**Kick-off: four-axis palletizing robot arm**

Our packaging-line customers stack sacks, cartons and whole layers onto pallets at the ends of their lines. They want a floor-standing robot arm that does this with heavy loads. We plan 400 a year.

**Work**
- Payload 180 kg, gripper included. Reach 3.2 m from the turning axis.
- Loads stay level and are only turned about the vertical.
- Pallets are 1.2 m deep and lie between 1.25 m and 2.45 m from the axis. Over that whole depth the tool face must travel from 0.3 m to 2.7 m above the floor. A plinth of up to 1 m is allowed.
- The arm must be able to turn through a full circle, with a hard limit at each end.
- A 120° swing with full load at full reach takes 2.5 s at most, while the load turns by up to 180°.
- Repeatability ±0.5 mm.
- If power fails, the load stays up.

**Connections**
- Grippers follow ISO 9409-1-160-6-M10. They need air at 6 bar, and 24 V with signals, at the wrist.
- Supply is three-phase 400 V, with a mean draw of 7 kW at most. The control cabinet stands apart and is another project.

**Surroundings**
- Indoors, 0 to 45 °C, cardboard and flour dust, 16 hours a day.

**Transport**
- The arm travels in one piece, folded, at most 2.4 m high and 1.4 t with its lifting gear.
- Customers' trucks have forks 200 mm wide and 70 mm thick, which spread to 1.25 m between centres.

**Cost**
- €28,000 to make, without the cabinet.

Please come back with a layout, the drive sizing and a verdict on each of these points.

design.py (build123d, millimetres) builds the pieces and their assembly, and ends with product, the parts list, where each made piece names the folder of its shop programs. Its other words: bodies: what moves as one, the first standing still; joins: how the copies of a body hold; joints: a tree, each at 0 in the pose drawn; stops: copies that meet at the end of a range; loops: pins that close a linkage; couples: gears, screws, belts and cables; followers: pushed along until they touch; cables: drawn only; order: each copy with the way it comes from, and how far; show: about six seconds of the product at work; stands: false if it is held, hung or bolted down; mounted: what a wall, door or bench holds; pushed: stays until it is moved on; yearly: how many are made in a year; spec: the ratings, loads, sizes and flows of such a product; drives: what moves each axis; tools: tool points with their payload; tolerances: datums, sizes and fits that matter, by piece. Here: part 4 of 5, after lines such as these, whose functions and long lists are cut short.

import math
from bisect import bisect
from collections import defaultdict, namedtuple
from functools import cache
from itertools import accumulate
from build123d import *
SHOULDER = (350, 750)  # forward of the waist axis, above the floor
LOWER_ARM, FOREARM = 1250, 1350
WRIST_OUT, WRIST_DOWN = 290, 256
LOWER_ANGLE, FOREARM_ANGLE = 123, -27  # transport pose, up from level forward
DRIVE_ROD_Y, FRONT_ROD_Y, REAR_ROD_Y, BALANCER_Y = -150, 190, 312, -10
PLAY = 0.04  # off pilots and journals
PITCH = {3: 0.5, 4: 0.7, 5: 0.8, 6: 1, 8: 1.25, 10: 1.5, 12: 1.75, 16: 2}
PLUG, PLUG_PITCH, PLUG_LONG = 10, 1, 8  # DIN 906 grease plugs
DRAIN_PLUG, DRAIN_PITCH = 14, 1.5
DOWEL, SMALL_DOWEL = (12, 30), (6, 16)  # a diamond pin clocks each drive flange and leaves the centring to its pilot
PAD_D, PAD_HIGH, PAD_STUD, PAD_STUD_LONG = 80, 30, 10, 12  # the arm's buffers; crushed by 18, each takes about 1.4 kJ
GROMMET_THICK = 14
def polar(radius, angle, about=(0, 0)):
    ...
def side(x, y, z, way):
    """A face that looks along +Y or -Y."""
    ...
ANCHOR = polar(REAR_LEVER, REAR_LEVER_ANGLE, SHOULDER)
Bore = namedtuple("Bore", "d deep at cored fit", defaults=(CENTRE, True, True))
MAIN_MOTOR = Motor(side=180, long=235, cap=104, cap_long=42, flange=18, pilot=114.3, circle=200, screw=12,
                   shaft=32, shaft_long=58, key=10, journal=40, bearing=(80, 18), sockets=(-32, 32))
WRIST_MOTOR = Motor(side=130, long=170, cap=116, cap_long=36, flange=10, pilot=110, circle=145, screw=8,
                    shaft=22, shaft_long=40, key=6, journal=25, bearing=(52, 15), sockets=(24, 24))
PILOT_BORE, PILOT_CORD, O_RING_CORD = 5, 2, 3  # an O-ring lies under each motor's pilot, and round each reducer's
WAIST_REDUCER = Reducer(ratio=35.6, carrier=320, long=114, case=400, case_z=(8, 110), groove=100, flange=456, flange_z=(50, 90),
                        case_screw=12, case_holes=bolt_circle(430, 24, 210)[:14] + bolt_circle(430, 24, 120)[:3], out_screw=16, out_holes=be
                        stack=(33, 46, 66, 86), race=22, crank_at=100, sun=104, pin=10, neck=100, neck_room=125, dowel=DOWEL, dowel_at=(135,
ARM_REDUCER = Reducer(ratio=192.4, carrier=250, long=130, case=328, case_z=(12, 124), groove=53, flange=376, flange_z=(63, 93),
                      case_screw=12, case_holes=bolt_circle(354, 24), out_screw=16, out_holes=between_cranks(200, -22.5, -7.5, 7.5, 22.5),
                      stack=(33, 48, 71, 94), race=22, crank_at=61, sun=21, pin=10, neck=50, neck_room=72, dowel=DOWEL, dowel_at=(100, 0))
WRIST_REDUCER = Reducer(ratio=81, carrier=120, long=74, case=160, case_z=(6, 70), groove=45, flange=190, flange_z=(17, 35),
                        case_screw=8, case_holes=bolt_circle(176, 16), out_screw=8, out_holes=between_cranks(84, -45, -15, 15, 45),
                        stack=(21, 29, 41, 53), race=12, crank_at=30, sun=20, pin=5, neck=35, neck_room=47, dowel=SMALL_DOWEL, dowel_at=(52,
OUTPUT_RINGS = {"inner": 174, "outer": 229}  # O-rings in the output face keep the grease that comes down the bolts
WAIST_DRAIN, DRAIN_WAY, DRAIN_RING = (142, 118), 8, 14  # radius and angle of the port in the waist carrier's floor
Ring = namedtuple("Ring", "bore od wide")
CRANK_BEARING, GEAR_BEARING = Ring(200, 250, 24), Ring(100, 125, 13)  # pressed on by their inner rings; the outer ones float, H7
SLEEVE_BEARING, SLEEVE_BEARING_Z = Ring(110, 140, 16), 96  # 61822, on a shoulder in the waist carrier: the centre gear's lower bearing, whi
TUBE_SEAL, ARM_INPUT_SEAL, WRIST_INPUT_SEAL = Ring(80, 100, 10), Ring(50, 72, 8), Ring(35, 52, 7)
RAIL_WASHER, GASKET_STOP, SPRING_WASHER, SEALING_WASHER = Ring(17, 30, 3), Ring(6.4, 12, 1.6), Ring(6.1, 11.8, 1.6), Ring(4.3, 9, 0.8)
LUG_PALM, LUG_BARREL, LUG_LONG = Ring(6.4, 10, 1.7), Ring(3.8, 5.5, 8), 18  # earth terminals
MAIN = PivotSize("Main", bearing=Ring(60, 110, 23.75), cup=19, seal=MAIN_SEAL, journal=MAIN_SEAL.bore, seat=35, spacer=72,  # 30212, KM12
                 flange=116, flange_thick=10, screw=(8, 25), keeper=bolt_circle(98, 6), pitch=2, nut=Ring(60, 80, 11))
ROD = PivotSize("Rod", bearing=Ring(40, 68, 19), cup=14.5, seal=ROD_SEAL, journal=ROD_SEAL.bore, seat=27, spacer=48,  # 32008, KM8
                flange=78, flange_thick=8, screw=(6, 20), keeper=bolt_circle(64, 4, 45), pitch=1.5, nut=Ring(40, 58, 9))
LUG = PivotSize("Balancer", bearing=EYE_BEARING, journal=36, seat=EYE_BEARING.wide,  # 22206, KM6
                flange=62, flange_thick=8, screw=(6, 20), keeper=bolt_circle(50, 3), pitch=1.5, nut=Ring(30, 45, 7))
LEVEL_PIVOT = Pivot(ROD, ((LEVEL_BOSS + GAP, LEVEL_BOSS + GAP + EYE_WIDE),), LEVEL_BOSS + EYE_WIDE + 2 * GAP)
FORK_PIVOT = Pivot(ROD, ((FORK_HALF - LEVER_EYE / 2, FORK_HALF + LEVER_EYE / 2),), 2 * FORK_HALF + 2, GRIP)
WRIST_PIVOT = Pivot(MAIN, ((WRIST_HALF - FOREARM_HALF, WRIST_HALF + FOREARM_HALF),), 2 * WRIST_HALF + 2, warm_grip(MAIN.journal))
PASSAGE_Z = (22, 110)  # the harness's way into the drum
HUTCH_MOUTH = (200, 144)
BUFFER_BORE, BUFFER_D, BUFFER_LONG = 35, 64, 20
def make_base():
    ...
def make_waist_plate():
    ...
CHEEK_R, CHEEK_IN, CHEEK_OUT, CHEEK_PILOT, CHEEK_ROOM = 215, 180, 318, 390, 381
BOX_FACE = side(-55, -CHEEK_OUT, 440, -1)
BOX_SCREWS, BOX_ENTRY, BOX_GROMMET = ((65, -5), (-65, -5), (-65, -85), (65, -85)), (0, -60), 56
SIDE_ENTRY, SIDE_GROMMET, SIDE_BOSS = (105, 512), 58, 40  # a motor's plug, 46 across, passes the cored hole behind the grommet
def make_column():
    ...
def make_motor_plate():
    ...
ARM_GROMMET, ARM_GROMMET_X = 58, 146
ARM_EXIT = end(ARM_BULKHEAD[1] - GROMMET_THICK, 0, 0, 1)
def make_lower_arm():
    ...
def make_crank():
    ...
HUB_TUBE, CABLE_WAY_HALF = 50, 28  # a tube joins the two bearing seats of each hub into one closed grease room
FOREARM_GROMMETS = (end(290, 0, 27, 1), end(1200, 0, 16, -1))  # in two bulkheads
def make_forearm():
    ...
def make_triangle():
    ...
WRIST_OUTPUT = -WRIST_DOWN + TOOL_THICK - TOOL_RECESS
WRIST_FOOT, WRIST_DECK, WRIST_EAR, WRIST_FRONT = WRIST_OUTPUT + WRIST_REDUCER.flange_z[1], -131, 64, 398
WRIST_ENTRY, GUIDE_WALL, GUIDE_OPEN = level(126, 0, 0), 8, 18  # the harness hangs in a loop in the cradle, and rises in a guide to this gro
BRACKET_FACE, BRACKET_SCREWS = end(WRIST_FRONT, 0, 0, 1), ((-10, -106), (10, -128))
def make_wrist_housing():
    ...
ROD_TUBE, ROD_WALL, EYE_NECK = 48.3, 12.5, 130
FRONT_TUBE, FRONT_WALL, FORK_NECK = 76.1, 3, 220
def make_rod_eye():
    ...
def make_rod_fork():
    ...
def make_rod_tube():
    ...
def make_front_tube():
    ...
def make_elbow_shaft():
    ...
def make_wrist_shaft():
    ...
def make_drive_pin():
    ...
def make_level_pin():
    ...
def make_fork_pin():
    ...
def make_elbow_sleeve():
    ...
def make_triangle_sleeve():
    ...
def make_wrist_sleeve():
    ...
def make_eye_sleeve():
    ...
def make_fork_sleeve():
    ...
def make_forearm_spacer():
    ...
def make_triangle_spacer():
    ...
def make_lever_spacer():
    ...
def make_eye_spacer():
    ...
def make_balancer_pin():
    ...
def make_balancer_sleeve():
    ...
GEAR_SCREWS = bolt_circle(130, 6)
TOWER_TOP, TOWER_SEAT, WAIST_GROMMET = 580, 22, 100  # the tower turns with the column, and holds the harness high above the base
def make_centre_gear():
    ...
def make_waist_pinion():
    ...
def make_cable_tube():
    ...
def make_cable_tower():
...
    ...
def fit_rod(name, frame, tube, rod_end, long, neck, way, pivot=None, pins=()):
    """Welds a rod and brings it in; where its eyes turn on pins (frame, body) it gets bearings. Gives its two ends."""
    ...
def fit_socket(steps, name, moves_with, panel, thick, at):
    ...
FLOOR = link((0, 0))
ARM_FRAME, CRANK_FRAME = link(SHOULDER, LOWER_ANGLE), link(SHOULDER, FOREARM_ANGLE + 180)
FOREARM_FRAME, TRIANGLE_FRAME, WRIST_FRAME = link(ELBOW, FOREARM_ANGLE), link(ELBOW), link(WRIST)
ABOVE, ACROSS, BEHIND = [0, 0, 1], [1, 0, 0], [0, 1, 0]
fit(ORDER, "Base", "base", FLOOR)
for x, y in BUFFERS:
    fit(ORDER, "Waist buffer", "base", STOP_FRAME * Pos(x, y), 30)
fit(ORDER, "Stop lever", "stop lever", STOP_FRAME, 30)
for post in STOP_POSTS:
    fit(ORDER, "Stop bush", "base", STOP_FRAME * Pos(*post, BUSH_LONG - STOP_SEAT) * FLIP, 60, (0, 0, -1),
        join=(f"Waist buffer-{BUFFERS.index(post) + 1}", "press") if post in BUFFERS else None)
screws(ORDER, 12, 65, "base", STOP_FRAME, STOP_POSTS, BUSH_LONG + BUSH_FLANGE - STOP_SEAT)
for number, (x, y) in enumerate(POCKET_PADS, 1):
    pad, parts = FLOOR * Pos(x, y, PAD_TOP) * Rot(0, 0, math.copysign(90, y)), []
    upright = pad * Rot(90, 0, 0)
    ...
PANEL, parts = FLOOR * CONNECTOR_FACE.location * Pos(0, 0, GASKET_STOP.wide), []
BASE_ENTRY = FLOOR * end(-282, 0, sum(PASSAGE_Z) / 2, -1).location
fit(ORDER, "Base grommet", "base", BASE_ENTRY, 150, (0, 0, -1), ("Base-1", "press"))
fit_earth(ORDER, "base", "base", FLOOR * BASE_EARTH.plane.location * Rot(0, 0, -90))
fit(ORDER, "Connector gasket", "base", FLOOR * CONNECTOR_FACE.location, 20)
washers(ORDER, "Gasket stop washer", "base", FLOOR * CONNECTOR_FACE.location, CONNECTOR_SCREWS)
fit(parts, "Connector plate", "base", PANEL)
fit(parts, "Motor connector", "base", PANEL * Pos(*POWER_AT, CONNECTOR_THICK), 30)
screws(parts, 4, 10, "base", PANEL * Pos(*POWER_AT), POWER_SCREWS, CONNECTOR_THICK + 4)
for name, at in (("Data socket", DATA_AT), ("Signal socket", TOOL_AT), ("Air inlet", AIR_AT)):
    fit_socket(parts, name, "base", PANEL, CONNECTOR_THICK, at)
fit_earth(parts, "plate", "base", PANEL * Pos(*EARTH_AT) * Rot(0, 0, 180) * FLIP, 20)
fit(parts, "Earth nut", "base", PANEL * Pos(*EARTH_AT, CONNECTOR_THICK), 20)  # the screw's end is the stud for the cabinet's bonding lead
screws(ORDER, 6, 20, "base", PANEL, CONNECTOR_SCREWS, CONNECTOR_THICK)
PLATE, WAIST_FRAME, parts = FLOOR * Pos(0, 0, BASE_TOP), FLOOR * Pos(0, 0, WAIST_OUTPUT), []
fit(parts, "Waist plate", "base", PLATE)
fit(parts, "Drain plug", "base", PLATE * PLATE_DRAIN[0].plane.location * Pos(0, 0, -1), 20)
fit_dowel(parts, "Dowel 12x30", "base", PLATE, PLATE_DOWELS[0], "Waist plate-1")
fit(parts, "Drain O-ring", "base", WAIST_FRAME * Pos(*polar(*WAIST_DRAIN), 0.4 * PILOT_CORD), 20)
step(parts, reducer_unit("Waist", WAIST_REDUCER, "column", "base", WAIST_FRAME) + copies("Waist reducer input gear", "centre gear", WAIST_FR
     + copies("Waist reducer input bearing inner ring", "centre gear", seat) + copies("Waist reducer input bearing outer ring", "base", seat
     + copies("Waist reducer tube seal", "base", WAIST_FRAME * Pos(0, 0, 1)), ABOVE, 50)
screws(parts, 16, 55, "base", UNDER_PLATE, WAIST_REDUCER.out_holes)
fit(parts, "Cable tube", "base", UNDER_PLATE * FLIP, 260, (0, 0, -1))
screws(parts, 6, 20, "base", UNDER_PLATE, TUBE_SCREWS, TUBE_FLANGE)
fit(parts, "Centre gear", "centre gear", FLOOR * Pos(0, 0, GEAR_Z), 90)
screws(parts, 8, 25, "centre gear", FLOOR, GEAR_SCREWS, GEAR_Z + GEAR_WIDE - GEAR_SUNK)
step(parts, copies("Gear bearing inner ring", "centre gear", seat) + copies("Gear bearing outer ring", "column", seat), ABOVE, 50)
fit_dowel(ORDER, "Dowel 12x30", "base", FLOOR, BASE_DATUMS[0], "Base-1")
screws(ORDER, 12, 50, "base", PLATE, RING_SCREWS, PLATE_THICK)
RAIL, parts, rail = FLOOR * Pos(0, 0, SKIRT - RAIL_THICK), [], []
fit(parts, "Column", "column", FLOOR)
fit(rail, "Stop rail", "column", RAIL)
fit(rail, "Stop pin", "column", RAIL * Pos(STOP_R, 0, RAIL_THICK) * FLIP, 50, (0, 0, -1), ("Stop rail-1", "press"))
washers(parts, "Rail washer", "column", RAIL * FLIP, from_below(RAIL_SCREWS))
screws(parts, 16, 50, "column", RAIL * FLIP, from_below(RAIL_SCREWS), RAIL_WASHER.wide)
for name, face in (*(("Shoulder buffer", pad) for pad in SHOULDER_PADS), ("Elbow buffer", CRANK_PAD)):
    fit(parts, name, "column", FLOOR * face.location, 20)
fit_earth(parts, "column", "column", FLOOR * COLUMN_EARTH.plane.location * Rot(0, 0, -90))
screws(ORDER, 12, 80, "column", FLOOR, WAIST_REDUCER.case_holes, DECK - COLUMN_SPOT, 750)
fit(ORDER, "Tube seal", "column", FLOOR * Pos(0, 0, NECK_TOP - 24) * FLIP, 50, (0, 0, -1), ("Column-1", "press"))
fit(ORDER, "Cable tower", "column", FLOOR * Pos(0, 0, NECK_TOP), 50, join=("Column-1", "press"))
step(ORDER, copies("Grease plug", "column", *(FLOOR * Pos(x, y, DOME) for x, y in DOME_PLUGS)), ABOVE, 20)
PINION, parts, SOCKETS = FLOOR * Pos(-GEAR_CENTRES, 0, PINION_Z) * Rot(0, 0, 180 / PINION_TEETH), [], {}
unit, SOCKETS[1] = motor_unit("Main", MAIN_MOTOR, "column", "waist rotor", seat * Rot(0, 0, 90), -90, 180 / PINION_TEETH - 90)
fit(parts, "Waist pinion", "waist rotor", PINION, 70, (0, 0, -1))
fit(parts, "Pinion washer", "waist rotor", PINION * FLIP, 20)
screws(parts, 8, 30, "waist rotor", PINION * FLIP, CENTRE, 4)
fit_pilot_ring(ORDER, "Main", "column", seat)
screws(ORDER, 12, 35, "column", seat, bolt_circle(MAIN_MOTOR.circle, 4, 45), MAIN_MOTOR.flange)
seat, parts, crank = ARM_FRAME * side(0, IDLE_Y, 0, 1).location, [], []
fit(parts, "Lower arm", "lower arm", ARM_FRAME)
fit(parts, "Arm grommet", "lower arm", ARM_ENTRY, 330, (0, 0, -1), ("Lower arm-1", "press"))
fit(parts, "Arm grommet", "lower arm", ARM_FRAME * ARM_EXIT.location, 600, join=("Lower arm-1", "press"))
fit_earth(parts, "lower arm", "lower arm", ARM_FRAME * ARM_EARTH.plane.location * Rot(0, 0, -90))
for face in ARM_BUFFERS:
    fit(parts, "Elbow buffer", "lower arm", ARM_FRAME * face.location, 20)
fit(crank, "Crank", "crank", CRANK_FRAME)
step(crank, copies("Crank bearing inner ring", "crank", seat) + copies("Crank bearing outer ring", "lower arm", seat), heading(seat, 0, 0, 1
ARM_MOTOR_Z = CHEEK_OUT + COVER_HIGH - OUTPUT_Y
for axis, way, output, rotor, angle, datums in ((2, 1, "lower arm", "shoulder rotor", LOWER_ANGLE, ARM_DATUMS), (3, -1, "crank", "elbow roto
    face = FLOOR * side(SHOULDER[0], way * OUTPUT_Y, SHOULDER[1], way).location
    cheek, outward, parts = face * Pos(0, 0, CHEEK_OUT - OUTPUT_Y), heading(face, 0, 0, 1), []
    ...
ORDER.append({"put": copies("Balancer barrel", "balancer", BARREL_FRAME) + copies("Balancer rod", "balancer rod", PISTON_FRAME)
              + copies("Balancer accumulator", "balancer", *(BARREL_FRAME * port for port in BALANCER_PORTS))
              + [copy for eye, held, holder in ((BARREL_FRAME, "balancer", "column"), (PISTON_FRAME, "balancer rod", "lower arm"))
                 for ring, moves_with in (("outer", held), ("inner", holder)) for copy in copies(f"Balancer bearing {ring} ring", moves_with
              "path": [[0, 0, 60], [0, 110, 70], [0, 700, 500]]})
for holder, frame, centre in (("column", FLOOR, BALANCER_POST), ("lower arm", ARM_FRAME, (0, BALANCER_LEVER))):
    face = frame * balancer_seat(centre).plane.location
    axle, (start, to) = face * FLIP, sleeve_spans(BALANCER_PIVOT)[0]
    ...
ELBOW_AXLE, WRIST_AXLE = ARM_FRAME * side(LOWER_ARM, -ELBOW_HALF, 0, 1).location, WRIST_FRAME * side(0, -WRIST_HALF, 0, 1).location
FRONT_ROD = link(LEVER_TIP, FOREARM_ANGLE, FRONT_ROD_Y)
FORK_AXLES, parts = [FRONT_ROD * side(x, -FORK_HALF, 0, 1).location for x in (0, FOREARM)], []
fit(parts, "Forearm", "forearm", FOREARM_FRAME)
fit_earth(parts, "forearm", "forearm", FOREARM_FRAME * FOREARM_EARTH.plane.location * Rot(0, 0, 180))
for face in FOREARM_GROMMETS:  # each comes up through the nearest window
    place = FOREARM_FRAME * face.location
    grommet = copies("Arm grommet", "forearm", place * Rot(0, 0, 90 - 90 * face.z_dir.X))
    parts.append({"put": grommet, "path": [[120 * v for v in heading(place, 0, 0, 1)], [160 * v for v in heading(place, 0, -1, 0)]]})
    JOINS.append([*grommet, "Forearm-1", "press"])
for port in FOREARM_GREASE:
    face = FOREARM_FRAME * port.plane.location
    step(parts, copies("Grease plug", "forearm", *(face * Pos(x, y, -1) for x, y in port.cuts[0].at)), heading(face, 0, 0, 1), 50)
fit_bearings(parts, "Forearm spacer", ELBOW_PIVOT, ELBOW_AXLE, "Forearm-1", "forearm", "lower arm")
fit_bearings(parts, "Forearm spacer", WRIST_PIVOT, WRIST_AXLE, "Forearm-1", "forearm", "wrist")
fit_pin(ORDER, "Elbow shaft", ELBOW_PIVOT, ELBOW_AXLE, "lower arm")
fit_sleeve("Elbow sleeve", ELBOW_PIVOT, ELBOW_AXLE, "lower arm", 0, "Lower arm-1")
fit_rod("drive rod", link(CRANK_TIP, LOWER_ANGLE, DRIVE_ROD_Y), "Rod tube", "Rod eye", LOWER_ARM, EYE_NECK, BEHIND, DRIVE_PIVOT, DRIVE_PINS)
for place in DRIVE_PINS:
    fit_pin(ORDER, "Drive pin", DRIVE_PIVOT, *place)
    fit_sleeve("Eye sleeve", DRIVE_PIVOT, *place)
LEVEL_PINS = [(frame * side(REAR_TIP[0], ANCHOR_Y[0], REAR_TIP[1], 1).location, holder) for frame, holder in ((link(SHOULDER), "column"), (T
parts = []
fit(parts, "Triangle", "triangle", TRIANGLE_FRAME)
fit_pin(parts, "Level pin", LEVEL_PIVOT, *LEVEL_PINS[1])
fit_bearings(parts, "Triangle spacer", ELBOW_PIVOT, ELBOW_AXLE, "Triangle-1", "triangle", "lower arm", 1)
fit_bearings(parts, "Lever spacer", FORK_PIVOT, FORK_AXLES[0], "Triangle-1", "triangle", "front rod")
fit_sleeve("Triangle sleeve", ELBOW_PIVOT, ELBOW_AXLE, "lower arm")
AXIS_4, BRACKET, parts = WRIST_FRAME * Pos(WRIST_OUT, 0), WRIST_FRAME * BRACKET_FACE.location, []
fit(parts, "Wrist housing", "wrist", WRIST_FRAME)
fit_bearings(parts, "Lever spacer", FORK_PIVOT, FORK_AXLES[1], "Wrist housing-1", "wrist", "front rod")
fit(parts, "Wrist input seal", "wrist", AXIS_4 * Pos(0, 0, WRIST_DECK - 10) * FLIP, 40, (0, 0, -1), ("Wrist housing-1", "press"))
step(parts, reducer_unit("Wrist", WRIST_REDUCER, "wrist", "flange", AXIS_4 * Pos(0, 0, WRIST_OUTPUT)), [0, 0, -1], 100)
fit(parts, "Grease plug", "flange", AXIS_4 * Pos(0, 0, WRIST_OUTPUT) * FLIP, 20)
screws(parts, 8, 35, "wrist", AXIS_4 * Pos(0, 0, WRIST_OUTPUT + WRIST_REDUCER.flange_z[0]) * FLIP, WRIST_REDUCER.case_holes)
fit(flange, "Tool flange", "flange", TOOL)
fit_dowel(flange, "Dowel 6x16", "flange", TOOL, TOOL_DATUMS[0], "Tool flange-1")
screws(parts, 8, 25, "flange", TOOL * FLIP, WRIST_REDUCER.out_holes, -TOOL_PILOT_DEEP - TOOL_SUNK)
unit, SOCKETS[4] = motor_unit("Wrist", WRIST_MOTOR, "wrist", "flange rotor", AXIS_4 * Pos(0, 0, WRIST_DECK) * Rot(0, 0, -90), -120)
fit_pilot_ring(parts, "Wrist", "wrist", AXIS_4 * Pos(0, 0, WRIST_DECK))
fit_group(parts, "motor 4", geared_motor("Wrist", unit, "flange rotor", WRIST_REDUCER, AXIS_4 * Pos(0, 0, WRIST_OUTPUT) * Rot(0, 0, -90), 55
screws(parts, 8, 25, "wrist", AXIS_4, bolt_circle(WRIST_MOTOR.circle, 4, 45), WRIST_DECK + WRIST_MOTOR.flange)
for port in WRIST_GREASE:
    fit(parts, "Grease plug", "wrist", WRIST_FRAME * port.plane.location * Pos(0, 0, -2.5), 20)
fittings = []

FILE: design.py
fit(fittings, "Wrist bracket", "wrist", BRACKET)
fit_socket(fittings, "Signal socket", "wrist", BRACKET, BRACKET_SHEET, TOOL_OUT_AT)
fit(fittings, "Air manifold", "wrist", BRACKET, 80, (0, 0, -1))
fit(fittings, "Air outlet", "wrist", BRACKET * Pos(*AIR_OUT_AT, BRACKET_SHEET), 20)
GAUGE = BRACKET * Pos(*GAUGE_AT, BRACKET_SHEET)
step(fittings, copies("Gauge case", "wrist", GAUGE) + copies("Gauge dial", "wrist", GAUGE), heading(GAUGE, 0, 0, 1), 20)
fit_group(parts, "wrist bracket", fittings, heading(BRACKET, 0, 0, 1), 100)
screws(parts, 6, 20, "wrist", BRACKET, BRACKET_SCREWS, BRACKET_SHEET)
fit_group(ORDER, "wrist", parts, [0, -1, 0], 250)
fit_pin(ORDER, "Wrist shaft", WRIST_PIVOT, WRIST_AXLE, "wrist")
fit_sleeve("Wrist sleeve", WRIST_PIVOT, WRIST_AXLE, "wrist", ear="Wrist housing-1")

# levelling rods
fit_pin(ORDER, "Level pin", LEVEL_PIVOT, *LEVEL_PINS[0])
fit_rod("rear rod", link(ANCHOR, LOWER_ANGLE, REAR_ROD_Y), "Rod tube", "Rod eye", LOWER_ARM, EYE_NECK, ACROSS, LEVEL_PIVOT, LEVEL_PINS)
for place in LEVEL_PINS:
    fit_sleeve("Eye sleeve", LEVEL_PIVOT, *place)
for axle, fork in zip(FORK_AXLES, fit_rod("front rod", FRONT_ROD, "Front tube", "Rod fork", FOREARM, FORK_NECK, ABOVE)):
    fit_pin(ORDER, "Fork pin", FORK_PIVOT, axle, "front rod")
    fit_sleeve("Fork sleeve", FORK_PIVOT, axle, "front rod", ear=fork)

# ---------------------------------------------------------------- harness
# Rail or signal               Source in the cabinet                 Rating                  Cable
# motors 1 to 3, 3 x 400 V     a servo drive each, safe torque off   14 A, 36 A peak         4G2.5 + 2 x 1, from the motor connector
# motor 4, 3 x 400 V           its servo drive                       5 A, 14 A peak          4G1.5 + 2 x 0.75, from the motor connector
# brakes, 24 V DC              each drive's brake output             1.2 A each              the pair in the motor's cable
# resolver board, 24 V DC      the control supply                    0.3 A                   data cable, with the RS-485 pair
# resolvers, winding sensors   the resolver board                    8 kHz, 20 mA each       four screened cables
# tool, 24 V DC and signals    the cell's controls                   2 A                     tool cable, base to wrist; beside it air at 6 bar
# protective earth             the cabinet's earth bar               2.5 mm2                 from screw to screw: plate, base, column, lower arm, forearm
# Each motor has its own earth core, and motor 4's earths the wrist. The drives' fuses and the 24 V fuses are in the cabinet.
# All of it is robot cable for 360 degrees a metre. The waist twists the 530 that stand upright under the tower's grommet, by 350 a metre;
# the bow in the base gives the 6 that the twist takes up. A grommet grips it on each side of elbow and wrist, with a free loop between.
# The stop buttons and the gate switch act in the cabinet, on two channels: they take the torque off and let the brakes close.
# The waist's drive also has a safe speed limit, 70 degrees a second at the waist, which is set before the first run.
MOTOR_CABLE, WRIST_CABLE, DATA_CABLE, RESOLVER_CABLE, AIR_HOSE, EARTH_LEAD = 12, 10, 7, 6, 10, 4
WAIST_LANES = {name: (polar(23, angle), d) for name, angle, d in (("motor 4", 0, WRIST_CABLE), ("air", 45, AIR_HOSE), ("motor 2", 95, MOTOR_CABLE), ("motor 1", 150, MOTOR_CABLE),
                                                                  ("earth", 182, EARTH_LEAD), ("data", 210, DATA_CABLE), ("motor 3", 265, MOTOR_CABLE), ("tool", 320, DATA_CABLE))}
PANEL_ENDS = {"data": DATA_AT, "tool": TOOL_AT, "air": AIR_AT, **{f"motor {axis}": (POWER_AT[0] + 27 * (k - 1.5), POWER_AT[1]) for k, axis in enumerate((2, 1, 4, 3))}}
BASE_LANES = {"earth": ((33, 0), EARTH_LEAD), **{name: ((u, 18 if "motor" in name else 30), WAIST_LANES[name][1]) for name, (u, _) in PANEL_ENDS.items()}}
ARM_LANES = {"air": (19, AIR_HOSE), "motor 4": (6, WRIST_CABLE), "tool": (-6, DATA_CABLE), "earth": (-14, EARTH_LEAD), "resolver": (-22, RESOLVER_CABLE)}
BOX_LANES = {name: (polar(17, angle), DATA_CABLE if name == "data" else RESOLVER_CABLE)
             for name, angle in (("data", 215), ("motor 1", 150), ("motor 2", 90), ("motor 4", 30), ("motor 3", 325))}
SIDE_LANES = (((0, 8), MOTOR_CABLE), ((0, -10), RESOLVER_CABLE))
BOX_FRAME = FLOOR * BOX_FACE.location
BEND = 3.3  # the radius of a cable's bends, in diameters
BASE_SAG, WRIST_WRAP, WRIST_LOOP = 48, HUB_TUBE + 9, -60

fit(ORDER, "Waist grommet", "column", FLOOR * Pos(0, 0, TOWER_TOP - GROMMET_THICK), 30, join=("Cable tower-1", "press"))
fit(ORDER, "Arm grommet", "wrist", WRIST_FRAME * WRIST_ENTRY.location * Rot(0, 0, 90), 30, join=("Wrist housing-1", "press"))
for way in (1, -1):
    face = FLOOR * side(SIDE_ENTRY[0], way * (CHEEK_OUT - GROMMET_THICK), SIDE_ENTRY[1], way).location
    fit(ORDER, "Side grommet", "column", face * Rot(0, 0, 90 + 90 * way), 30, join=("Column-1", "press"))
parts = []
fit(parts, "Box plate", "column", BOX_FRAME)
step(parts, copies("Board standoff", "column", *(BOX_FRAME * Pos(x, y, BOX_PLATE) for x, y in BOARD_POSTS))
     + copies("Cover standoff", "column", *(BOX_FRAME * Pos(x, y, BOX_PLATE) for x, y in BOX_POSTS)), heading(BOX_FRAME, 0, 0, 1), 20)
BOARD_FRAME = BOX_FRAME * Pos(*BOARD_AT, BOX_PLATE + BOARD_LIFT)
fit(parts, "Resolver board", "column", BOARD_FRAME, 60)
screws(parts, 3, 6, "column", BOARD_FRAME, BOARD_HOLES, BOARD_THICK)
fit(parts, "Box gasket", "column", BOX_FRAME * Pos(0, 0, BOX_PLATE), 60, join=("Box plate-1", "glue"))
fit_group(ORDER, "board box", parts, heading(BOX_FRAME, 0, 0, 1), 60)

screws(ORDER, 6, 20, "column", BOX_FRAME, BOX_SCREWS, BOX_PLATE)
fit(ORDER, "Box grommet", "column", BOX_FRAME * Pos(*BOX_ENTRY, BOX_PLATE - GROMMET_THICK), 30, join=("Column-1", "press"))
BOX_TOP = BOX_PLATE + BOX_POST_LONG + BOX_SHEET
fit(ORDER, "Box cover", "column", BOX_FRAME * Pos(0, 0, BOX_TOP) * FLIP, 70, (0, 0, -1))
washers(ORDER, "Sealing washer", "column", BOX_FRAME, BOX_POSTS, BOX_TOP)
screws(ORDER, 4, 10, "column", BOX_FRAME, BOX_POSTS, BOX_TOP + SEALING_WASHER.wide)
for axis, (power, signal) in SOCKETS.items():
    holder = "wrist" if axis == 4 else "column"
    for name, socket in (("M23 plug" if axis == 4 else "M40 plug", power), ("M23 signal plug", signal)):
        fit(ORDER, name, holder, socket, 18, (0, -1, 0))


def run(moves_with, frame, d, *points):
    """A cable's way along straight legs between points, and round their corners."""
    points = [Vector(p) for p in points]
    legs = [(b - a).normalized() for a, b in zip(points, points[1:])]
    marks = [(points[0], legs[0])]
    for corner, into, out in zip(points[1:], legs, legs[1:]):
        back = BEND * d * math.tan(math.radians(into.get_angle(out)) / 2)
        marks += [(corner - into * back, into), (corner + out * back, out)]
    return [[moves_with, spot(frame, *p), heading(frame, *way)] for p, way in (*marks, (points[-1], legs[-1]))]


def local(frame, other, *point):
    """A point of the other frame, in this one."""
    return tuple((frame.inverse() * other * Pos(*point)).position)


def plug_tail(axis, index, beyond=0):
    size = POWER_CONNECTOR if index == 0 and axis < 4 else SMALL_CONNECTOR
    return local(WRIST_FRAME if axis == 4 else FLOOR, SOCKETS[axis][index], 0, -size.nose - size.plug - beyond, size.high)


def from_earth(name, frame):
    """The first leg of a lead that leaves an earth terminal."""
    return [local(frame, EARTHS[name], LUG_LONG + beyond, 0, LUG_BARREL.od / 2) for beyond in (0, 22)]


def through_waist(name, over, *onward):
    """From the connector box through the base's grommet, up the cable tube and the tower, across to the point over, and onward in the column."""
    (x, y), d = WAIST_LANES[name]
    top = TOWER_TOP + max(BEND * d, 20)
    _, lane, low = local(FLOOR, BASE_ENTRY, *BASE_LANES[name][0], 0)
    if name == "earth":
        back = from_earth("base", FLOOR)[0]
        first = [back, (back[0], lane, low)]
    else:
        back = local(FLOOR, PANEL, *PANEL_ENDS[name], CONNECTOR_THICK - PANEL_BACK)
        first = [back] if "motor" in name else [back, (-350, lane, back[2]), (-350, lane, low)]
    return (run("base", FLOOR, d, *first, (-250, lane, low), (-130, lane, low - BASE_SAG), (x, y, low - BASE_SAG), (x, y, low))
            + run("column", FLOOR, d, (x, y, TOWER_TOP - GROMMET_THICK), (x, y, top), (*over, top), *onward))


def from_board(name, inward, *onward):
    """From a header of the board through the box's grommet to y = inward, and onward in the column."""
    (u, v), d = BOX_LANES[name]
    u, v, header = BOX_ENTRY[0] + u, BOX_ENTRY[1] + v, (BOARD_PLUGS[name], BOARD_AT[1] + BOARD_PLUG_Y)
    inside = [local(FLOOR, BOX_FRAME, *p) for p in ((*header, BOX_PLATE + BOARD_LIFT + BOARD_THICK), (*header, 46), (u, v, 46))]
    return [*inside, (inside[-1][0], inward, inside[-1][2]), *onward]


def to_shoulder(lane):
    y = BALANCER_Y + ARM_LANES[lane][0]
    return (230, y, 470), (SHOULDER[0], y, 570), (SHOULDER[0], y, 665)


def up_lower_arm(lane):
    y = ARM_LANES[lane][0]
    x, _, z = ARM_EXIT.origin
    return (90, BALANCER_Y + y, 0), (260, BALANCER_Y + y, 0), (x - 40, y, z), (x + 50, y, z)


def round_elbow(lane, before, after):
    """Along points of the lower arm, in a loop ahead of the elbow's hub, through the forearm's first grommet, and along points of the forearm."""
    (y, d), (x, _, z) = ARM_LANES[lane], FOREARM_GROMMETS[0].origin
    return (run("lower arm", ARM_FRAME, d, *before)
            + run("forearm", FOREARM_FRAME, d, (62, y, -70), (62, y, 85), (160, y, 85), (x - 30, y, z), (x + 40, y, z), *after))


def through_arms(lane, rise, *onward):
    """Up the lower arm, along the forearm, over the wrist's hub, in a loop through the cradle, and to rise over the wrist's grommet."""
    (y, d), (x, _, z), entry = ARM_LANES[lane], FOREARM_GROMMETS[1].origin, WRIST_ENTRY.origin.X
    u, v = polar(WRIST_WRAP, 108, (FOREARM, 0))
    return (round_elbow(lane, up_lower_arm(lane), ((600, y, 40), (x - 60, y, z), (x + 10, y, z), (u, y, v)))
            + run("wrist", WRIST_FRAME, d, (WRIST_WRAP, y, -10), (WRIST_WRAP, y, WRIST_LOOP), (entry, y, WRIST_LOOP), (entry, y, GROMMET_THICK + rise), *onward))


def to_cheek(axis, index):
    """From inside the column through its side grommet to a plug of motor 2 or 3."""
    way, z, (x, _, high) = 1 if axis == 2 else -1, SIDE_ENTRY[1] + SIDE_LANES[index][0][1], plug_tail(axis, index)
    out = way * (CHEEK_OUT + 48)
    return (SIDE_ENTRY[0], way * 170, z), (SIDE_ENTRY[0], out, z), (x, out, high), plug_tail(axis, index)


def behind_bracket(at, deep):
    return local(WRIST_FRAME, BRACKET, *at, -deep)


POWER, SIGNAL, EARTH = "#e0661c rubber", "#2f6b3a rubber", "#9aa820 rubber"
EARTH_POLE = (POWER_AT[0] + 51, POWER_AT[1])
CABLES = [
    (MOTOR_CABLE, POWER, through_waist("motor 1", (-20, 215), (94, 215, 575), plug_tail(1, 0, 90), plug_tail(1, 0))),
    (MOTOR_CABLE, POWER, through_waist("motor 2", (55, 80), (SIDE_ENTRY[0], 100, 520), *to_cheek(2, 0))),
    (MOTOR_CABLE, POWER, through_waist("motor 3", (20, -95), *to_cheek(3, 0))),
    (WRIST_CABLE, "black rubber", through_waist("motor 4", (85, -4), *to_shoulder("motor 4")) + through_arms("motor 4", 46, plug_tail(4, 0, 40), plug_tail(4, 0))),
    (DATA_CABLE, "#5a3f86 rubber", through_waist("data", (-30, -80), *from_board("data", -170, (-30, -100, 430))[::-1])),
    (RESOLVER_CABLE, SIGNAL, run("column", FLOOR, RESOLVER_CABLE, *from_board("motor 1", -200, (70, -100, 490), (70, 40, 490), (0, 116, 535), plug_tail(1, 1, 66), plug_tail(1, 1)))),
    (RESOLVER_CABLE, SIGNAL, run("column", FLOOR, RESOLVER_CABLE, *from_board("motor 2", -215, (105, -110, 400), (105, 90, 400), *to_cheek(2, 1)))),
    (RESOLVER_CABLE, SIGNAL, run("column", FLOOR, RESOLVER_CABLE, *from_board("motor 3", -190, *to_cheek(3, 1)))),
    (RESOLVER_CABLE, "black rubber", run("column", FLOOR, RESOLVER_CABLE, *from_board("motor 4", -150, *to_shoulder("resolver")))
     + through_arms("resolver", 26, plug_tail(4, 1, 40), plug_tail(4, 1))),
    (DATA_CABLE, "black rubber", through_waist("tool", (85, -16), *to_shoulder("tool"))
     + through_arms("tool", 36, (150, TOOL_OUT_AT[0], 40), behind_bracket(TOOL_OUT_AT, 70), behind_bracket(TOOL_OUT_AT, PANEL_BACK - BRACKET_SHEET))),
    (AIR_HOSE, "black rubber", through_waist("air", (85, 14), *to_shoulder("air"))
     + through_arms("air", 62, (140, -146, 66), (WRIST_OUT, -146, -46), behind_bracket(AIR_OUT_AT, 50), behind_bracket(AIR_OUT_AT, MANIFOLD_DEEP))),
    (EARTH_LEAD, EARTH, run("base", PANEL, EARTH_LEAD, *from_earth("plate", PANEL), (44, -8, -36), (*EARTH_POLE, -36), (*EARTH_POLE, CONNECTOR_THICK - PANEL_BACK))),
    (EARTH_LEAD, EARTH, run("base", FLOOR, EARTH_LEAD, *from_earth("plate", FLOOR), *from_earth("base", FLOOR)[::-1])),
    (EARTH_LEAD, EARTH, through_waist("earth", (-48, -64), (-20, -125, 580), (186, -20, 425), *from_earth("column", FLOOR)[::-1])),
    (EARTH_LEAD, EARTH, run("column", FLOOR, EARTH_LEAD, *from_earth("column", FLOOR), *to_shoulder("earth"))
     + run("lower arm", ARM_FRAME, EARTH_LEAD, *up_lower_arm("earth"), (820, -46, -38), *from_earth("lower arm", ARM_FRAME)[::-1])),
    (EARTH_LEAD, EARTH, round_elbow("earth", (*from_earth("lower arm", ARM_FRAME), (830, -32, -4), (860, -14, 15), (880, -14, 15)), from_earth("forearm", FOREARM_FRAME)[::-1])),
]


def placed(name, piece):
    return [place * piece for place in PLACES[name]]


if __name__ == "__main__":
    assembly = Compound(children=[
        *placed("Base", make_base()),  # Base
        *placed("Waist plate", make_waist_plate()),  # Waist plate
        *placed("Column", make_column()),  # Column
        *placed("Motor plate", make_motor_plate()),  # Motor plate
        *placed("Lower arm", make_lower_arm()),  # Lower arm
        *placed("Crank", make_crank()),  # Crank
        *placed("Forearm", make_forearm()),  # Forearm
        *placed("Triangle", make_triangle()),  # Triangle
        *placed("Wrist housing", make_wrist_housing()),  # Wrist housing
        *placed("Rod eye", make_rod_eye()),  # Rod eye
        *placed("Rod fork", make_rod_fork()),  # Rod fork
        *placed("Rod tube", make_rod_tube()),  # Rod tube
        *placed("Front tube", make_front_tube()),  # Front tube
        *placed("Elbow shaft", make_elbow_shaft()),  # Elbow shaft
        *placed("Wrist shaft", make_wrist_shaft()),  # Wrist shaft
        *placed("Drive pin", make_drive_pin()),  # Drive pin
        *placed("Level pin", make_level_pin()),  # Level pin
        *placed("Fork pin", make_fork_pin()),  # Fork pin
        *placed("Elbow sleeve", make_elbow_sleeve()),  # Elbow sleeve
        *placed("Triangle sleeve", make_triangle_sleeve()),  # Triangle sleeve
        *placed("Wrist sleeve", make_wrist_sleeve()),  # Wrist sleeve
        *placed("Eye sleeve", make_eye_sleeve()),  # Eye sleeve
        *placed("Fork sleeve", make_fork_sleeve()),  # Fork sleeve
        *placed("Forearm spacer", make_forearm_spacer()),  # Forearm spacer
        *placed("Triangle spacer", make_triangle_spacer()),  # Triangle spacer
        *placed("Lever spacer", make_lever_spacer()),  # Lever spacer
        *placed("Eye spacer", make_eye_spacer()),  # Eye spacer
        *placed("Balancer pin", make_balancer_pin()),  # Balancer pin
        *placed("Balancer sleeve", make_balancer_sleeve()),  # Balancer sleeve
        *placed("Centre gear", make_centre_gear()),  # Centre gear
        *placed("Waist pinion", make_waist_pinion()),  # Waist pinion
        *placed("Cable tube", make_cable_tube()),  # Cable tube
        *placed("Cable tower", make_cable_tower()),  # Cable tower
        *placed("Tool flange", make_tool_flange()),  # Tool flange
        *placed("Stop rail", make_stop_rail()),  # Stop rail
        *placed("Stop pin", make_stop_pin()),  # Stop pin
        *placed("Stop lever", make_stop_lever()),  # Stop lever
        *placed("Stop bush", make_stop_bush()),  # Stop bush
        *placed("Pocket foot", make_pocket_foot()),  # Pocket foot
        *placed("Pocket arm", make_pocket_arm()),  # Pocket arm
        *placed("Pocket tube", make_pocket_tube()),  # Pocket tube
        *placed("Pocket eye", make_pocket_eye()),  # Pocket eye
        *placed("Connector plate", make_connector_plate()),  # Connector plate
        *placed("Connector gasket", make_connector_gasket()),  # Connector gasket
        *placed("Box plate", make_box_plate()),  # Box plate
        *placed("Box gasket", make_box_gasket()),  # Box gasket
        *placed("Box cover", make_box_cover()),  # Box cover
        *placed("Resolver board", make_resolver_board()),  # Resolver board
        *placed("Wrist bracket", make_wrist_bracket()),  # Wrist bracket
        *placed("Main motor housing", make_motor_housing(MAIN_MOTOR)),  # Main motor housing
        *placed("Main motor stator", make_motor_stator(MAIN_MOTOR)),  # Main motor stator
        *placed("Main motor rotor", make_motor_rotor(MAIN_MOTOR)),  # Main motor rotor
        *placed("Main motor brake", make_motor_brake(MAIN_MOTOR)),  # Main motor brake
        *placed("Main motor resolver", make_motor_resolver(MAIN_MOTOR)),  # Main motor resolver
        *placed("Main motor cap", make_motor_cap(MAIN_MOTOR)),  # Main motor cap
        *placed("Main motor screw", make_motor_screw()),  # Main motor screw
        *placed("Main motor bearing", make_ring(Ring(MAIN_MOTOR.journal + PLAY, *MAIN_MOTOR.bearing))),  # Main motor bearing
        *placed("Main motor power socket", make_angle_socket(POWER_CONNECTOR)),  # Main motor power socket
        *placed("Main motor signal socket", make_angle_socket(SMALL_CONNECTOR)),  # Main motor signal socket
        *placed("Main pilot O-ring", make_o_ring(MAIN_MOTOR.pilot, PILOT_CORD)),  # Main pilot O-ring
        *placed("Wrist motor housing", make_motor_housing(WRIST_MOTOR)),  # Wrist motor housing
        *placed("Wrist motor stator", make_motor_stator(WRIST_MOTOR)),  # Wrist motor stator
        *placed("Wrist motor rotor", make_motor_rotor(WRIST_MOTOR)),  # Wrist motor rotor
        *placed("Wrist motor brake", make_motor_brake(WRIST_MOTOR)),  # Wrist motor brake
        *placed("Wrist motor resolver", make_motor_resolver(WRIST_MOTOR)),  # Wrist motor resolver
        *placed("Wrist motor cap", make_motor_cap(WRIST_MOTOR)),  # Wrist motor cap
        *placed("Wrist motor bearing", make_ring(Ring(WRIST_MOTOR.journal + PLAY, *WRIST_MOTOR.bearing))),  # Wrist motor bearing
        *placed("Wrist motor power socket", make_angle_socket(SMALL_CONNECTOR)),  # Wrist motor power socket
        *placed("Wrist motor signal socket", make_angle_socket(SMALL_CONNECTOR)),  # Wrist motor signal socket
        *placed("Wrist pilot O-ring", make_o_ring(WRIST_MOTOR.pilot, PILOT_CORD)),  # Wrist pilot O-ring
        *placed("Waist reducer case", make_reducer_case(WAIST_REDUCER)),  # Waist reducer case
        *placed("Waist reducer carrier", make_reducer_carrier(WAIST_REDUCER)),  # Waist reducer carrier
        *placed("Waist reducer bearing", make_reducer_bearing(WAIST_REDUCER)),  # Waist reducer bearing
        *placed("Waist reducer seal", make_reducer_seal(WAIST_REDUCER)),  # Waist reducer seal
        *placed("Waist reducer disc", make_cycloid_disc(WAIST_REDUCER)),  # Waist reducer disc
        *placed("Waist reducer crankshaft", make_crankshaft(WAIST_REDUCER)),  # Waist reducer crankshaft
        *placed("Waist reducer O-ring", make_o_ring(WAIST_REDUCER.case + 0.2 * O_RING_CORD, O_RING_CORD)),  # Waist reducer O-ring
        *placed("Waist reducer input gear", make_input_sleeve()),  # Waist reducer input gear
        *placed("Waist reducer input bearing outer ring", make_ball_ring(SLEEVE_BEARING, outer=True)),  # Waist reducer input bearing outer ring
        *placed("Waist reducer input bearing inner ring", make_ball_ring(SLEEVE_BEARING, outer=False)),  # Waist reducer input bearing inner ring
        *placed("Arm reducer case", make_reducer_case(ARM_REDUCER)),  # Arm reducer case
        *placed("Arm reducer carrier", make_reducer_carrier(ARM_REDUCER)),  # Arm reducer carrier
        *placed("Arm reducer bearing", make_reducer_bearing(ARM_REDUCER)),  # Arm reducer bearing
        *placed("Arm reducer seal", make_reducer_seal(ARM_REDUCER)),  # Arm reducer seal
        *placed("Arm reducer disc", make_cycloid_disc(ARM_REDUCER)),  # Arm reducer disc
        *placed("Arm reducer crankshaft", make_crankshaft(ARM_REDUCER)),  # Arm reducer crankshaft
        *placed("Arm reducer O-ring", make_o_ring(ARM_REDUCER.case + 0.2 * O_RING_CORD, O_RING_CORD)),  # Arm reducer O-ring
        *placed("Arm reducer input gear", make_input_gear(ARM_REDUCER, MAIN_MOTOR, ARM_MOTOR_Z)),  # Arm reducer input gear
        *placed("Wrist reducer case", make_reducer_case(WRIST_REDUCER)),  # Wrist reducer case
        *placed("Wrist reducer carrier", make_reducer_carrier(WRIST_REDUCER)),  # Wrist reducer carrier
        *placed("Wrist reducer bearing", make_reducer_bearing(WRIST_REDUCER)),  # Wrist reducer bearing
        *placed("Wrist reducer seal", make_reducer_seal(WRIST_REDUCER)),  # Wrist reducer seal
        *placed("Wrist reducer disc", make_cycloid_disc(WRIST_REDUCER)),  # Wrist reducer disc
        *placed("Wrist reducer crankshaft", make_crankshaft(WRIST_REDUCER)),  # Wrist reducer crankshaft
        *placed("Wrist reducer O-ring", make_o_ring(WRIST_REDUCER.case + 0.2 * O_RING_CORD, O_RING_CORD)),  # Wrist reducer O-ring
        *placed("Wrist reducer input gear", make_input_gear(WRIST_REDUCER, WRIST_MOTOR, WRIST_DECK - WRIST_OUTPUT)),  # Wrist reducer input gear
        *placed("Waist reducer tube seal", make_lip_seal(TUBE_SEAL)),  # Waist reducer tube seal
        *placed("Balancer barrel", make_balancer_barrel()),  # Balancer barrel
        *placed("Balancer rod", make_balancer_rod()),  # Balancer rod
        *placed("Balancer accumulator", make_accumulator()),  # Balancer accumulator
        *placed("Balancer bearing outer ring", make_spherical_outer_ring()),  # Balancer bearing outer ring
        *placed("Balancer bearing inner ring", make_spherical_inner_ring()),  # Balancer bearing inner ring
        *placed("Balancer lock nut", make_lock_nut(LUG.nut)),  # Balancer lock nut
        *placed("Main bearing outer ring", make_taper_outer_ring(MAIN)),  # Main bearing outer ring
        *placed("Main bearing inner ring", make_taper_inner_ring(MAIN)),  # Main bearing inner ring
        *placed("Main pivot seal", make_lip_seal(MAIN.seal)),  # Main pivot seal
        *placed("Main lock nut", make_lock_nut(MAIN.nut)),  # Main lock nut
        *placed("Main nut cap", make_nut_cap(MAIN.nut)),  # Main nut cap
        *placed("Rod bearing outer ring", make_taper_outer_ring(ROD)),  # Rod bearing outer ring
        *placed("Rod bearing inner ring", make_taper_inner_ring(ROD)),  # Rod bearing inner ring
        *placed("Rod pivot seal", make_lip_seal(ROD.seal)),  # Rod pivot seal
        *placed("Rod lock nut", make_lock_nut(ROD.nut)),  # Rod lock nut
        *placed("Rod nut cap", make_nut_cap(ROD.nut)),  # Rod nut cap
        *placed("Crank bearing outer ring", make_ball_ring(CRANK_BEARING, outer=True, sealed=True)),  # Crank bearing outer ring
        *placed("Crank bearing inner ring", make_ball_ring(CRANK_BEARING, outer=False)),  # Crank bearing inner ring
        *placed("Gear bearing outer ring", make_ball_ring(GEAR_BEARING, outer=True)),  # Gear bearing outer ring
        *placed("Gear bearing inner ring", make_ball_ring(GEAR_BEARING, outer=False)),  # Gear bearing inner ring
        *placed("Tube seal", make_lip_seal(TUBE_SEAL)),  # Tube seal
        *placed("Arm input seal", make_lip_seal(ARM_INPUT_SEAL)),  # Arm input seal
        *placed("Wrist input seal", make_lip_seal(WRIST_INPUT_SEAL)),  # Wrist input seal
        *placed("Motor plate O-ring", make_o_ring(CHEEK_PILOT, O_RING_CORD)),  # Motor plate O-ring
        *placed("Output inner O-ring", make_o_ring(OUTPUT_RINGS["inner"], O_RING_CORD)),  # Output inner O-ring
        *placed("Output outer O-ring", make_o_ring(OUTPUT_RINGS["outer"], O_RING_CORD)),  # Output outer O-ring
        *placed("Drain O-ring", make_o_ring(DRAIN_RING, PILOT_CORD)),  # Drain O-ring
        *placed("Grease plug", make_grease_plug()),  # Grease plug
        *placed("Drain plug", make_grease_plug(DRAIN_PLUG)),  # Drain plug
        *placed("Dowel 12x30", make_dowel(*DOWEL)),  # Dowel 12x30
        *placed("Dowel 6x16", make_dowel(*SMALL_DOWEL)),  # Dowel 6x16
        *placed("Pinion washer", make_ring(Ring(8.4, 42, 4))),  # Pinion washer
        *placed("Waist buffer", make_ring(Ring(BUFFER_BORE, BUFFER_D, BUFFER_LONG))),  # Waist buffer
        *placed("Shoulder buffer", make_arm_buffer()),  # Shoulder buffer
        *placed("Elbow buffer", make_arm_buffer()),  # Elbow buffer
        *placed("Base grommet", make_grommet(HUTCH_MOUTH[0], BASE_LANES.values(), PASSAGE_Z[1] - PASSAGE_Z[0])),  # Base grommet
        *placed("Waist grommet", make_grommet(WAIST_GROMMET, WAIST_LANES.values())),  # Waist grommet
        *placed("Arm grommet", make_grommet(ARM_GROMMET, [((y, 0), d) for y, d in ARM_LANES.values()])),  # Arm grommet
        *placed("Box grommet", make_grommet(BOX_GROMMET, BOX_LANES.values())),  # Box grommet
        *placed("Side grommet", make_grommet(SIDE_GROMMET, SIDE_LANES)),  # Side grommet
        *placed("Motor connector", make_power_connector()),  # Motor connector
        *placed("Signal socket", make_panel_socket()),  # Signal socket
        *placed("Data socket", make_panel_socket()),  # Data socket
        *placed("M40 plug", make_cable_plug(POWER_CONNECTOR)),  # M40 plug
        *placed("M23 plug", make_cable_plug(SMALL_CONNECTOR)),  # M23 plug
        *placed("M23 signal plug", make_cable_plug(SMALL_CONNECTOR)),  # M23 signal plug
        *placed("Panel nut", make_nut(SOCKET_THREAD, 24, 3)),  # Panel nut
        *placed("Air inlet", make_air_fitting(SOCKET_THREAD, PANEL_BACK)),  # Air inlet

        *placed("Air outlet", make_air_fitting(PIPE_THREAD, PIPE_LONG)),  # Air outlet
        *placed("Air manifold", make_air_manifold()),  # Air manifold
        *placed("Gauge case", make_gauge_case()),  # Gauge case
        *placed("Gauge dial", make_gauge_dial()),  # Gauge dial
        *placed("Board standoff", make_standoff(3, BOARD_LIFT)),  # Board standoff
        *placed("Cover standoff", make_standoff(4, BOX_POST_LONG)),  # Cover standoff
        *placed("Earth terminal", make_earth_terminal()),  # Earth terminal
        *placed("Earth nut", make_nut(6, 10, 5.2)),  # Earth nut
        *placed("Spring washer", make_ring(SPRING_WASHER)),  # Spring washer
        *placed("Gasket stop washer", make_ring(GASKET_STOP)),  # Gasket stop washer
        *placed("Sealing washer", make_ring(SEALING_WASHER)),  # Sealing washer
        *placed("Rail washer", make_ring(RAIL_WASHER)),  # Rail washer
        *placed("Screw M3x6", make_cap_screw(3, 6)),  # Screw M3x6
        *placed("Screw M4x10", make_cap_screw(4, 10)),  # Screw M4x10
        *placed("Screw M6x12", make_cap_screw(6, 12)),  # Screw M6x12
        *placed("Screw M6x20", make_cap_screw(6, 20)),  # Screw M6x20
        *placed("Screw M8x25", make_cap_screw(8, 25)),  # Screw M8x25
        *placed("Screw M8x30", make_cap_screw(8, 30)),  # Screw M8x30
        *placed("Screw M8x35", make_cap_screw(8, 35)),  # Screw M8x35
        *placed("Screw M8x55", make_cap_screw(8, 55)),  # Screw M8x55
        *placed("Screw M8x100", make_cap_screw(8, 100)),  # Screw M8x100
        *placed("Screw M12x35", make_cap_screw(12, 35)),  # Screw M12x35
        *placed("Screw M12x40", make_cap_screw(12, 40)),  # Screw M12x40
        *placed("Screw M12x50", make_cap_screw(12, 50)),  # Screw M12x50
        *placed("Screw M12x65", make_cap_screw(12, 65)),  # Screw M12x65
        *placed("Screw M12x80", make_cap_screw(12, 80)),  # Screw M12x80
        *placed("Screw M16x40", make_cap_screw(16, 40)),  # Screw M16x40
        *placed("Screw M16x50", make_cap_screw(16, 50)),  # Screw M16x50
        *placed("Screw M16x55", make_cap_screw(16, 55)),  # Screw M16x55
        *placed("Screw M16x140", make_cap_screw(16, 140)),  # Screw M16x140
    ])


# ---------------------------------------------------------------- product
ORANGE, YELLOW, BLACK = "#e8501c paint", "#e9a01b paint", "#17181c paint"
# The iron is EN-GJS-500-7 and the 42CrMo4 comes quenched and tempered. The A356 must be T6; the foundry's heat treatment has no step
IRON, ALLOY, SHAFT_STEEL, PLATE_STEEL, GEAR_STEEL = "ductile iron", "aluminium A356", "alloy steel 42CrMo4", "structural steel S355", "case-hardening steel 16MnCr5"


def made(material, finish, *names):
    return {name: {"folder": name.lower().replace(" ", "_"), "material": material, "finish": finish} for name in names}


def bought(name, material, finish, grams, *threads):
    return {"bought": name, "material": material, "finish": finish, "grams": grams, **({"threads": list(threads)} if threads else {})}


def thread(male, d, z0, z1, at=(0, 0), pitch=None):
    return {"male": male, "d": d, "pitch": pitch or PITCH[d], "from": [*at, z0], "to": [*at, z1]}


def coupling_thread(male, size):
    return {"male": male, "d": size.d - 10, "pitch": 1, "from": [0, -size.nose, size.high], "to": [0, -size.nose - 14, size.high]}


def motor_pieces(name, sold_as, motor, power, grams):
    housing, stator, rotor, brake, bearing = grams
    return {f"{name} motor housing": bought(sold_as, "aluminium", BLACK, housing),
            f"{name} motor stator": bought(sold_as, "steel and copper", "copper", stator),
            f"{name} motor rotor": bought(sold_as, "steel", "ground steel", rotor, thread(False, 8, -motor.shaft_long, 22 - motor.shaft_long)),
            f"{name} motor brake": bought(sold_as, "steel", "zinc steel", brake),
            f"{name} motor bearing": bought(sold_as, "bearing steel", "ground steel", bearing),
            f"{name} motor resolver": bought(sold_as, "steel and copper", "copper", 250),
            f"{name} motor cap": bought(sold_as, "aluminium", BLACK, 170),
            f"{name} motor power socket": bought(sold_as, "zinc", BLACK, 150, coupling_thread(True, power)),
            f"{name} motor signal socket": bought(sold_as, "zinc", BLACK, 80, coupling_thread(True, SMALL_CONNECTOR))}


def reducer_pieces(name, sold_as, reducer, grams):
    case, carrier, bearing, disc, crankshaft, gear = grams
    waist = reducer is WAIST_REDUCER
    return {f"{name} reducer case": bought(sold_as, "steel", "steel" if reducer is ARM_REDUCER else ORANGE, case,
                                           *(thread(False, reducer.case_screw, *reducer.flange_z[::-1], at) for at in reducer.case_holes if waist)),
            f"{name} reducer carrier": bought(sold_as, "steel", "steel", carrier,
                                              *(thread(False, reducer.out_screw, 0, reducer.stack[0] - 2, at) for at in reducer.out_holes if reducer is not ARM_REDUCER),
                                              *[thread(False, PLUG, 0, reducer.stack[0] - 12, pitch=PLUG_PITCH)] * (reducer is WRIST_REDUCER)),
            f"{name} reducer bearing": bought(sold_as, "bearing steel", "ground steel", bearing),
            f"{name} reducer seal": bought(sold_as, "rubber NBR", "black rubber", reducer.carrier // 2),
            f"{name} reducer O-ring": bought(sold_as, "rubber NBR", "black rubber", reducer.case // 36),
            f"{name} reducer disc": bought(sold_as, "bearing steel", "ground steel", disc),
            f"{name} reducer crankshaft": bought(sold_as, "hardened steel", "blackened steel", crankshaft),
            f"{name} reducer input gear": bought(sold_as, "hardened steel", "blackened steel", gear,
                                                 *(thread(False, 8, SLEEVE_TOP, reducer.long + 1, at) for at in GEAR_SCREWS if waist))}


def lip_seal(size):
    return bought(f"rotary shaft seal {size.bore} x {size.od} x {size.wide}, type A, nbr", "rubber NBR", "black rubber", size.od // 2)


def lock_nut(size, number, grams):
    return bought(f"self-locking slotted lock nut {number}", "steel", "zinc steel", grams, thread(False, size.nut.bore, 0, size.nut.wide, pitch=size.pitch))


def pivot_pieces(size, number, nut, grams):
    sold_as = f"taper roller bearing {number} J2, ISO 355, {size.bearing.bore} x {size.bearing.od} x {size.bearing.wide}"
    return {f"{size.name} bearing outer ring": bought(sold_as, "bearing steel 100Cr6", "ground steel", grams[0]),
            f"{size.name} bearing inner ring": bought(sold_as, "bearing steel 100Cr6", "ground steel", grams[1]),
            f"{size.name} pivot seal": lip_seal(size.seal),
            f"{size.name} lock nut": lock_nut(size, nut, grams[2]),
            f"{size.name} nut cap": bought(f"push-on protective cap {size.nut.od}", "TPE", "#e8501c plastic", 15)}


def ball_bearing_pieces(name, size, kind, grams):
    sold_as = f"thin section bearing {size.bore} x {size.od} x {size.wide}, radial, {kind}"
    return {f"{name} bearing {ring} ring": bought(sold_as, "bearing steel", "ground steel", weight) for ring, weight in zip(("outer", "inner"), grams)}


BORE_BANDS = ((100, "JS6"), (120, [-0.02, 0.02]), (400, "JS7"))  # up to each diameter; the boring head reaches 100, and larger seats are milled
SEAT_ZONE, FOREARM_ZONE = 0.07, 0.18  # position of the bearing seats; the mill holds no closer over the forearm's length, and calibration takes that up


def in_line(*axes, zone=SEAT_ZONE):
    """For each axis, the seats whose bores carry it. The first face and its bore are the datums."""
    bores = [(seat.plane.location, next(cut.d for cut in seat.cuts if isinstance(cut, Bore))) for seats in axes for seat in seats]
    features = [{"at": spot(face, d / 2, 0, -10), "size": next(size for most, size in BORE_BANDS if d <= most), "position": zone} for face, d in bores]
    face, d = bores[0]
    return {"general": "ISO 2768-mK", "datums": [spot(face, d / 2 + 3, 0, 0), features[0]["at"]], "features": features}


def hinge(name, on, moves, frame, axis=ACROSS, **more):
    return {"name": name, "type": "hinge", "on": on, "moves": moves, "at": spot(frame, 0, 0, 0), "axis": axis, **more}


def drive(joint, motor, number, rated, peak, speed):
    return {"joint": joint, "by": [f"{motor} motor stator-{number}", f"{motor} motor rotor-{number}"], "rated": rated, "peak": peak, "speed": speed, "brake": True}


def geared(follows, joint, ratio, name, number):
    return {"follows": follows, "drive": joint, "ratio": ratio, "between": [f"{name} reducer input gear-{number}", f"{name} reducer carrier-{number}"], "unit": True}


MAIN_SERVO = "AC servo motor 180, 400 V 5.5 kW, 30 N m, 3300 rpm, with resolver and 24 V spring brake 40 N m"
HOLLOW_REDUCER = "hollow cycloidal reducer 400C, 35.6:1, 3900 N m, with main bearings for 25000 N m"
BALANCER = "gas-over-oil balancer cylinder 50/30 x 230, two 0.7 l accumulators, 120 bar, sealed spherical roller bearings 22206 in its eyes"
PRESSURE_GAUGE = "back-entry pressure gauge, 0 to 10 bar, G1/4"
PANEL_THREAD = thread(True, SOCKET_THREAD, 0, -PANEL_BACK, pitch=1.5)
PIPE_STUD = thread(True, PIPE_THREAD, 0, -PIPE_LONG, pitch=1.337)

product = {
    "name": "Four-axis palletizing robot arm, 180 kg, 3.2 m",
    "yearly": 400,
    "pieces": {
        **made(IRON, ORANGE, "Base", "Waist plate", "Column", "Lower arm", "Crank"),
        **made(ALLOY, ORANGE, "Motor plate", "Forearm", "Triangle", "Wrist housing"),
        **made("cast steel", ORANGE, "Rod eye", "Rod fork"),
        **made(PLATE_STEEL, ORANGE, "Rod tube", "Front tube", "Box plate"),
        **made(SHAFT_STEEL, ORANGE, "Elbow shaft", "Wrist shaft", "Drive pin", "Level pin", "Fork pin", "Balancer pin"),  # only their flanges are painted
        **made(SHAFT_STEEL, "blackened steel", "Elbow sleeve", "Triangle sleeve", "Wrist sleeve", "Eye sleeve", "Fork sleeve", "Balancer sleeve", "Stop pin", "Stop bush"),
        **made(GEAR_STEEL, "ground steel", "Centre gear", "Waist pinion"),  # ground on their seats, but not on their teeth
        **made("steel C45", "blackened steel", "Cable tube", "Cable tower", "Tool flange"),
        **made("steel C45", "ground steel", "Forearm spacer", "Triangle spacer", "Lever spacer", "Eye spacer"),
        **made(PLATE_STEEL, "blackened steel", "Stop rail"),
        **made(PLATE_STEEL, BLACK, "Stop lever", "Connector plate", "Wrist bracket"),
        **made(PLATE_STEEL, YELLOW, "Pocket foot", "Pocket arm", "Pocket tube", "Pocket eye"),
        **made("steel DC01", ORANGE, "Box cover"),
        **made("rubber EPDM", "black rubber", "Connector gasket"),
        **made("foam", "black rubber", "Box gasket"),
        **made("FR4", "green", "Resolver board"),
        **motor_pieces("Main", MAIN_SERVO, MAIN_MOTOR, POWER_CONNECTOR, (6500, 9000, 7500, 3500, 370)),
        "Main motor screw": bought(MAIN_SERVO, "steel", "zinc steel", 5),
        **motor_pieces("Wrist", "AC servo motor 130, 400 V 2 kW, 9.5 N m, 4500 rpm, with resolver and 24 V spring brake 12 N m", WRIST_MOTOR, SMALL_CONNECTOR, (2400, 3300, 2400, 1300, 130)),
        **reducer_pieces("Waist", HOLLOW_REDUCER, WAIST_REDUCER, (29000, 42000, 3500, 9000, 1400, 3000)),
        **reducer_pieces("Arm", "cycloidal reducer 450E, 192.4:1, 4410 N m, with main bearings for 8820 N m", ARM_REDUCER, (20000, 23000, 2700, 7000, 1000, 700)),
        **reducer_pieces("Wrist", "cycloidal reducer 80N, 81:1, 784 N m, with main bearings for 2150 N m", WRIST_REDUCER, (2900, 3400, 350, 900, 100, 250)),
        "Waist reducer tube seal": bought(HOLLOW_REDUCER, "rubber NBR", "black rubber", 50),
        "Waist reducer input bearing outer ring": bought(HOLLOW_REDUCER, "bearing steel", "ground steel", 220),
        "Waist reducer input bearing inner ring": bought(HOLLOW_REDUCER, "bearing steel", "ground steel", 270),
        "Balancer barrel": bought(BALANCER, "steel", BLACK, 11000,
                                  *({"male": False, "d": PORT_THREAD, "pitch": 1.5, "from": spot(port, 0, 0, 0), "to": spot(port, 0, 0, -18)} for port in BALANCER_PORTS)),
        "Balancer rod": bought(BALANCER, "steel, hard chromed", "chrome", 3700),
        "Balancer accumulator": bought(BALANCER, "steel", BLACK, 2900, thread(True, PORT_THREAD, 0, -14, pitch=1.5)),
        "Balancer bearing outer ring": bought(BALANCER, "bearing steel 100Cr6", "ground steel", 150),
        "Balancer bearing inner ring": bought(BALANCER, "bearing steel 100Cr6", "ground steel", 340),
        "Balancer lock nut": lock_nut(LUG, "KM6", 43),
        **pivot_pieces(MAIN, 30212, "KM12", (290, 590, 170)),
        **pivot_pieces(ROD, 32008, "KM8", (95, 180, 85)),
        **ball_bearing_pieces("Crank", CRANK_BEARING, "98 kN, sealed on both sides", (1050, 1240)),
        **ball_bearing_pieces("Gear", GEAR_BEARING, "18.3 kN", (140, 170)),
        "Tube seal": lip_seal(TUBE_SEAL),
        "Arm input seal": lip_seal(ARM_INPUT_SEAL),
        "Wrist input seal": lip_seal(WRIST_INPUT_SEAL),
        "Motor plate O-ring": bought("O-ring 384 x 3, NBR 70", "rubber NBR", "black rubber", 11),
        "Main pilot O-ring": bought("O-ring 110 x 2, NBR 70", "rubber NBR", "black rubber", 1.4),
        "Wrist pilot O-ring": bought("O-ring 106 x 2, NBR 70", "rubber NBR", "black rubber", 1.3),
        **{f"Output {name} O-ring": bought(f"O-ring {d - 2 * O_RING_CORD} x {O_RING_CORD}, NBR 70", "rubber NBR", "black rubber", d // 36) for name, d in OUTPUT_RINGS.items()},
        "Drain O-ring": bought("O-ring 10 x 2, NBR 70", "rubber NBR", "black rubber", 0.2),
        "Dowel 12x30": bought("diamond locating pin 12 x 30, hardened and ground", "steel", "ground steel", 22),
        "Dowel 6x16": bought("diamond locating pin 6 x 16, hardened and ground", "steel", "ground steel", 3),
        "Drain plug": bought("taper screw plug DIN906 M14x1.5", "steel", "zinc steel", 8, thread(True, DRAIN_PLUG, 0, -PLUG_LONG, pitch=DRAIN_PITCH)),
        "Grease plug": bought("taper screw plug DIN906 M10x1", "steel", "zinc steel", 4, thread(True, PLUG, 0, -PLUG_LONG, pitch=PLUG_PITCH)),
        "Pinion washer": bought("shaft end washer 8.4 x 42 x 4", "steel", "blackened steel", 42),
        "Waist buffer": bought("polyurethane buffer sleeve 35 x 64 x 20, 95 Shore A", "TPU", "black rubber", 53),
        **{name: bought("polyurethane buffer 80 x 30, 95 Shore A, stud M10", "TPU", "black rubber", 230, thread(True, PAD_STUD, 0, -PAD_STUD_LONG)) for name in ("Shoulder buffer", "Elbow buffer")},
        # The grommets come with the harness, pierced for its cables; their slits are not drawn
        "Base grommet": bought("slit cable grommet block 200 x 88, eight cables", "rubber NBR", "black rubber", 300),
        "Waist grommet": bought("slit cable grommet 100, eight cables", "rubber NBR", "black rubber", 120),
        "Arm grommet": bought("slit cable grommet 58, five cables", "rubber NBR", "black rubber", 40),
        "Box grommet": bought("slit cable grommet 56, five cables", "rubber NBR", "black rubber", 40),
        "Side grommet": bought("slit cable grommet 58, two cables", "rubber NBR", "black rubber", 40),
        "Motor connector": bought("heavy-duty connector 24B, bulkhead, keyed, 24 poles and earth, 690 V 40 A", "aluminium", "grey paint", 380),
        # Neighbouring M23 connectors differ in their poles and keys, so they can't be crossed; the inserts are not drawn
        "Signal socket": bought("M23 panel socket, keyed, 12 poles, 160 V 7 A", "brass", "#303238 paint", 60, PANEL_THREAD),
        "Data socket": bought("M23 panel socket, keyed, 17 poles, 125 V 7 A", "brass", "#303238 paint", 60, PANEL_THREAD),
        "M40 plug": bought("M40 motor plug, keyed, 6 poles, 630 V 70 A", "zinc", "nickel", 320, coupling_thread(False, POWER_CONNECTOR)),
        "M23 plug": bought("M23 motor plug, keyed, 6 poles, 630 V 28 A", "zinc", "nickel", 100, coupling_thread(False, SMALL_CONNECTOR)),
        "M23 signal plug": bought("M23 signal plug, keyed, 12 poles, 160 V 7 A", "zinc", "nickel", 100, coupling_thread(False, SMALL_CONNECTOR)),
        "Panel nut": bought("hex lock nut M20x1.5, 24 across flats, 3 high", "brass", "nickel", 5, thread(False, SOCKET_THREAD, 0, 3, pitch=1.5)),
        "Air inlet": bought("push-in bulkhead fitting M20x1.5, hose 10", "brass", "nickel", 55, PANEL_THREAD),
        "Air outlet": bought("push-in fitting G1/4, hose 10", "brass", "#303238 paint", 30, PIPE_STUD),
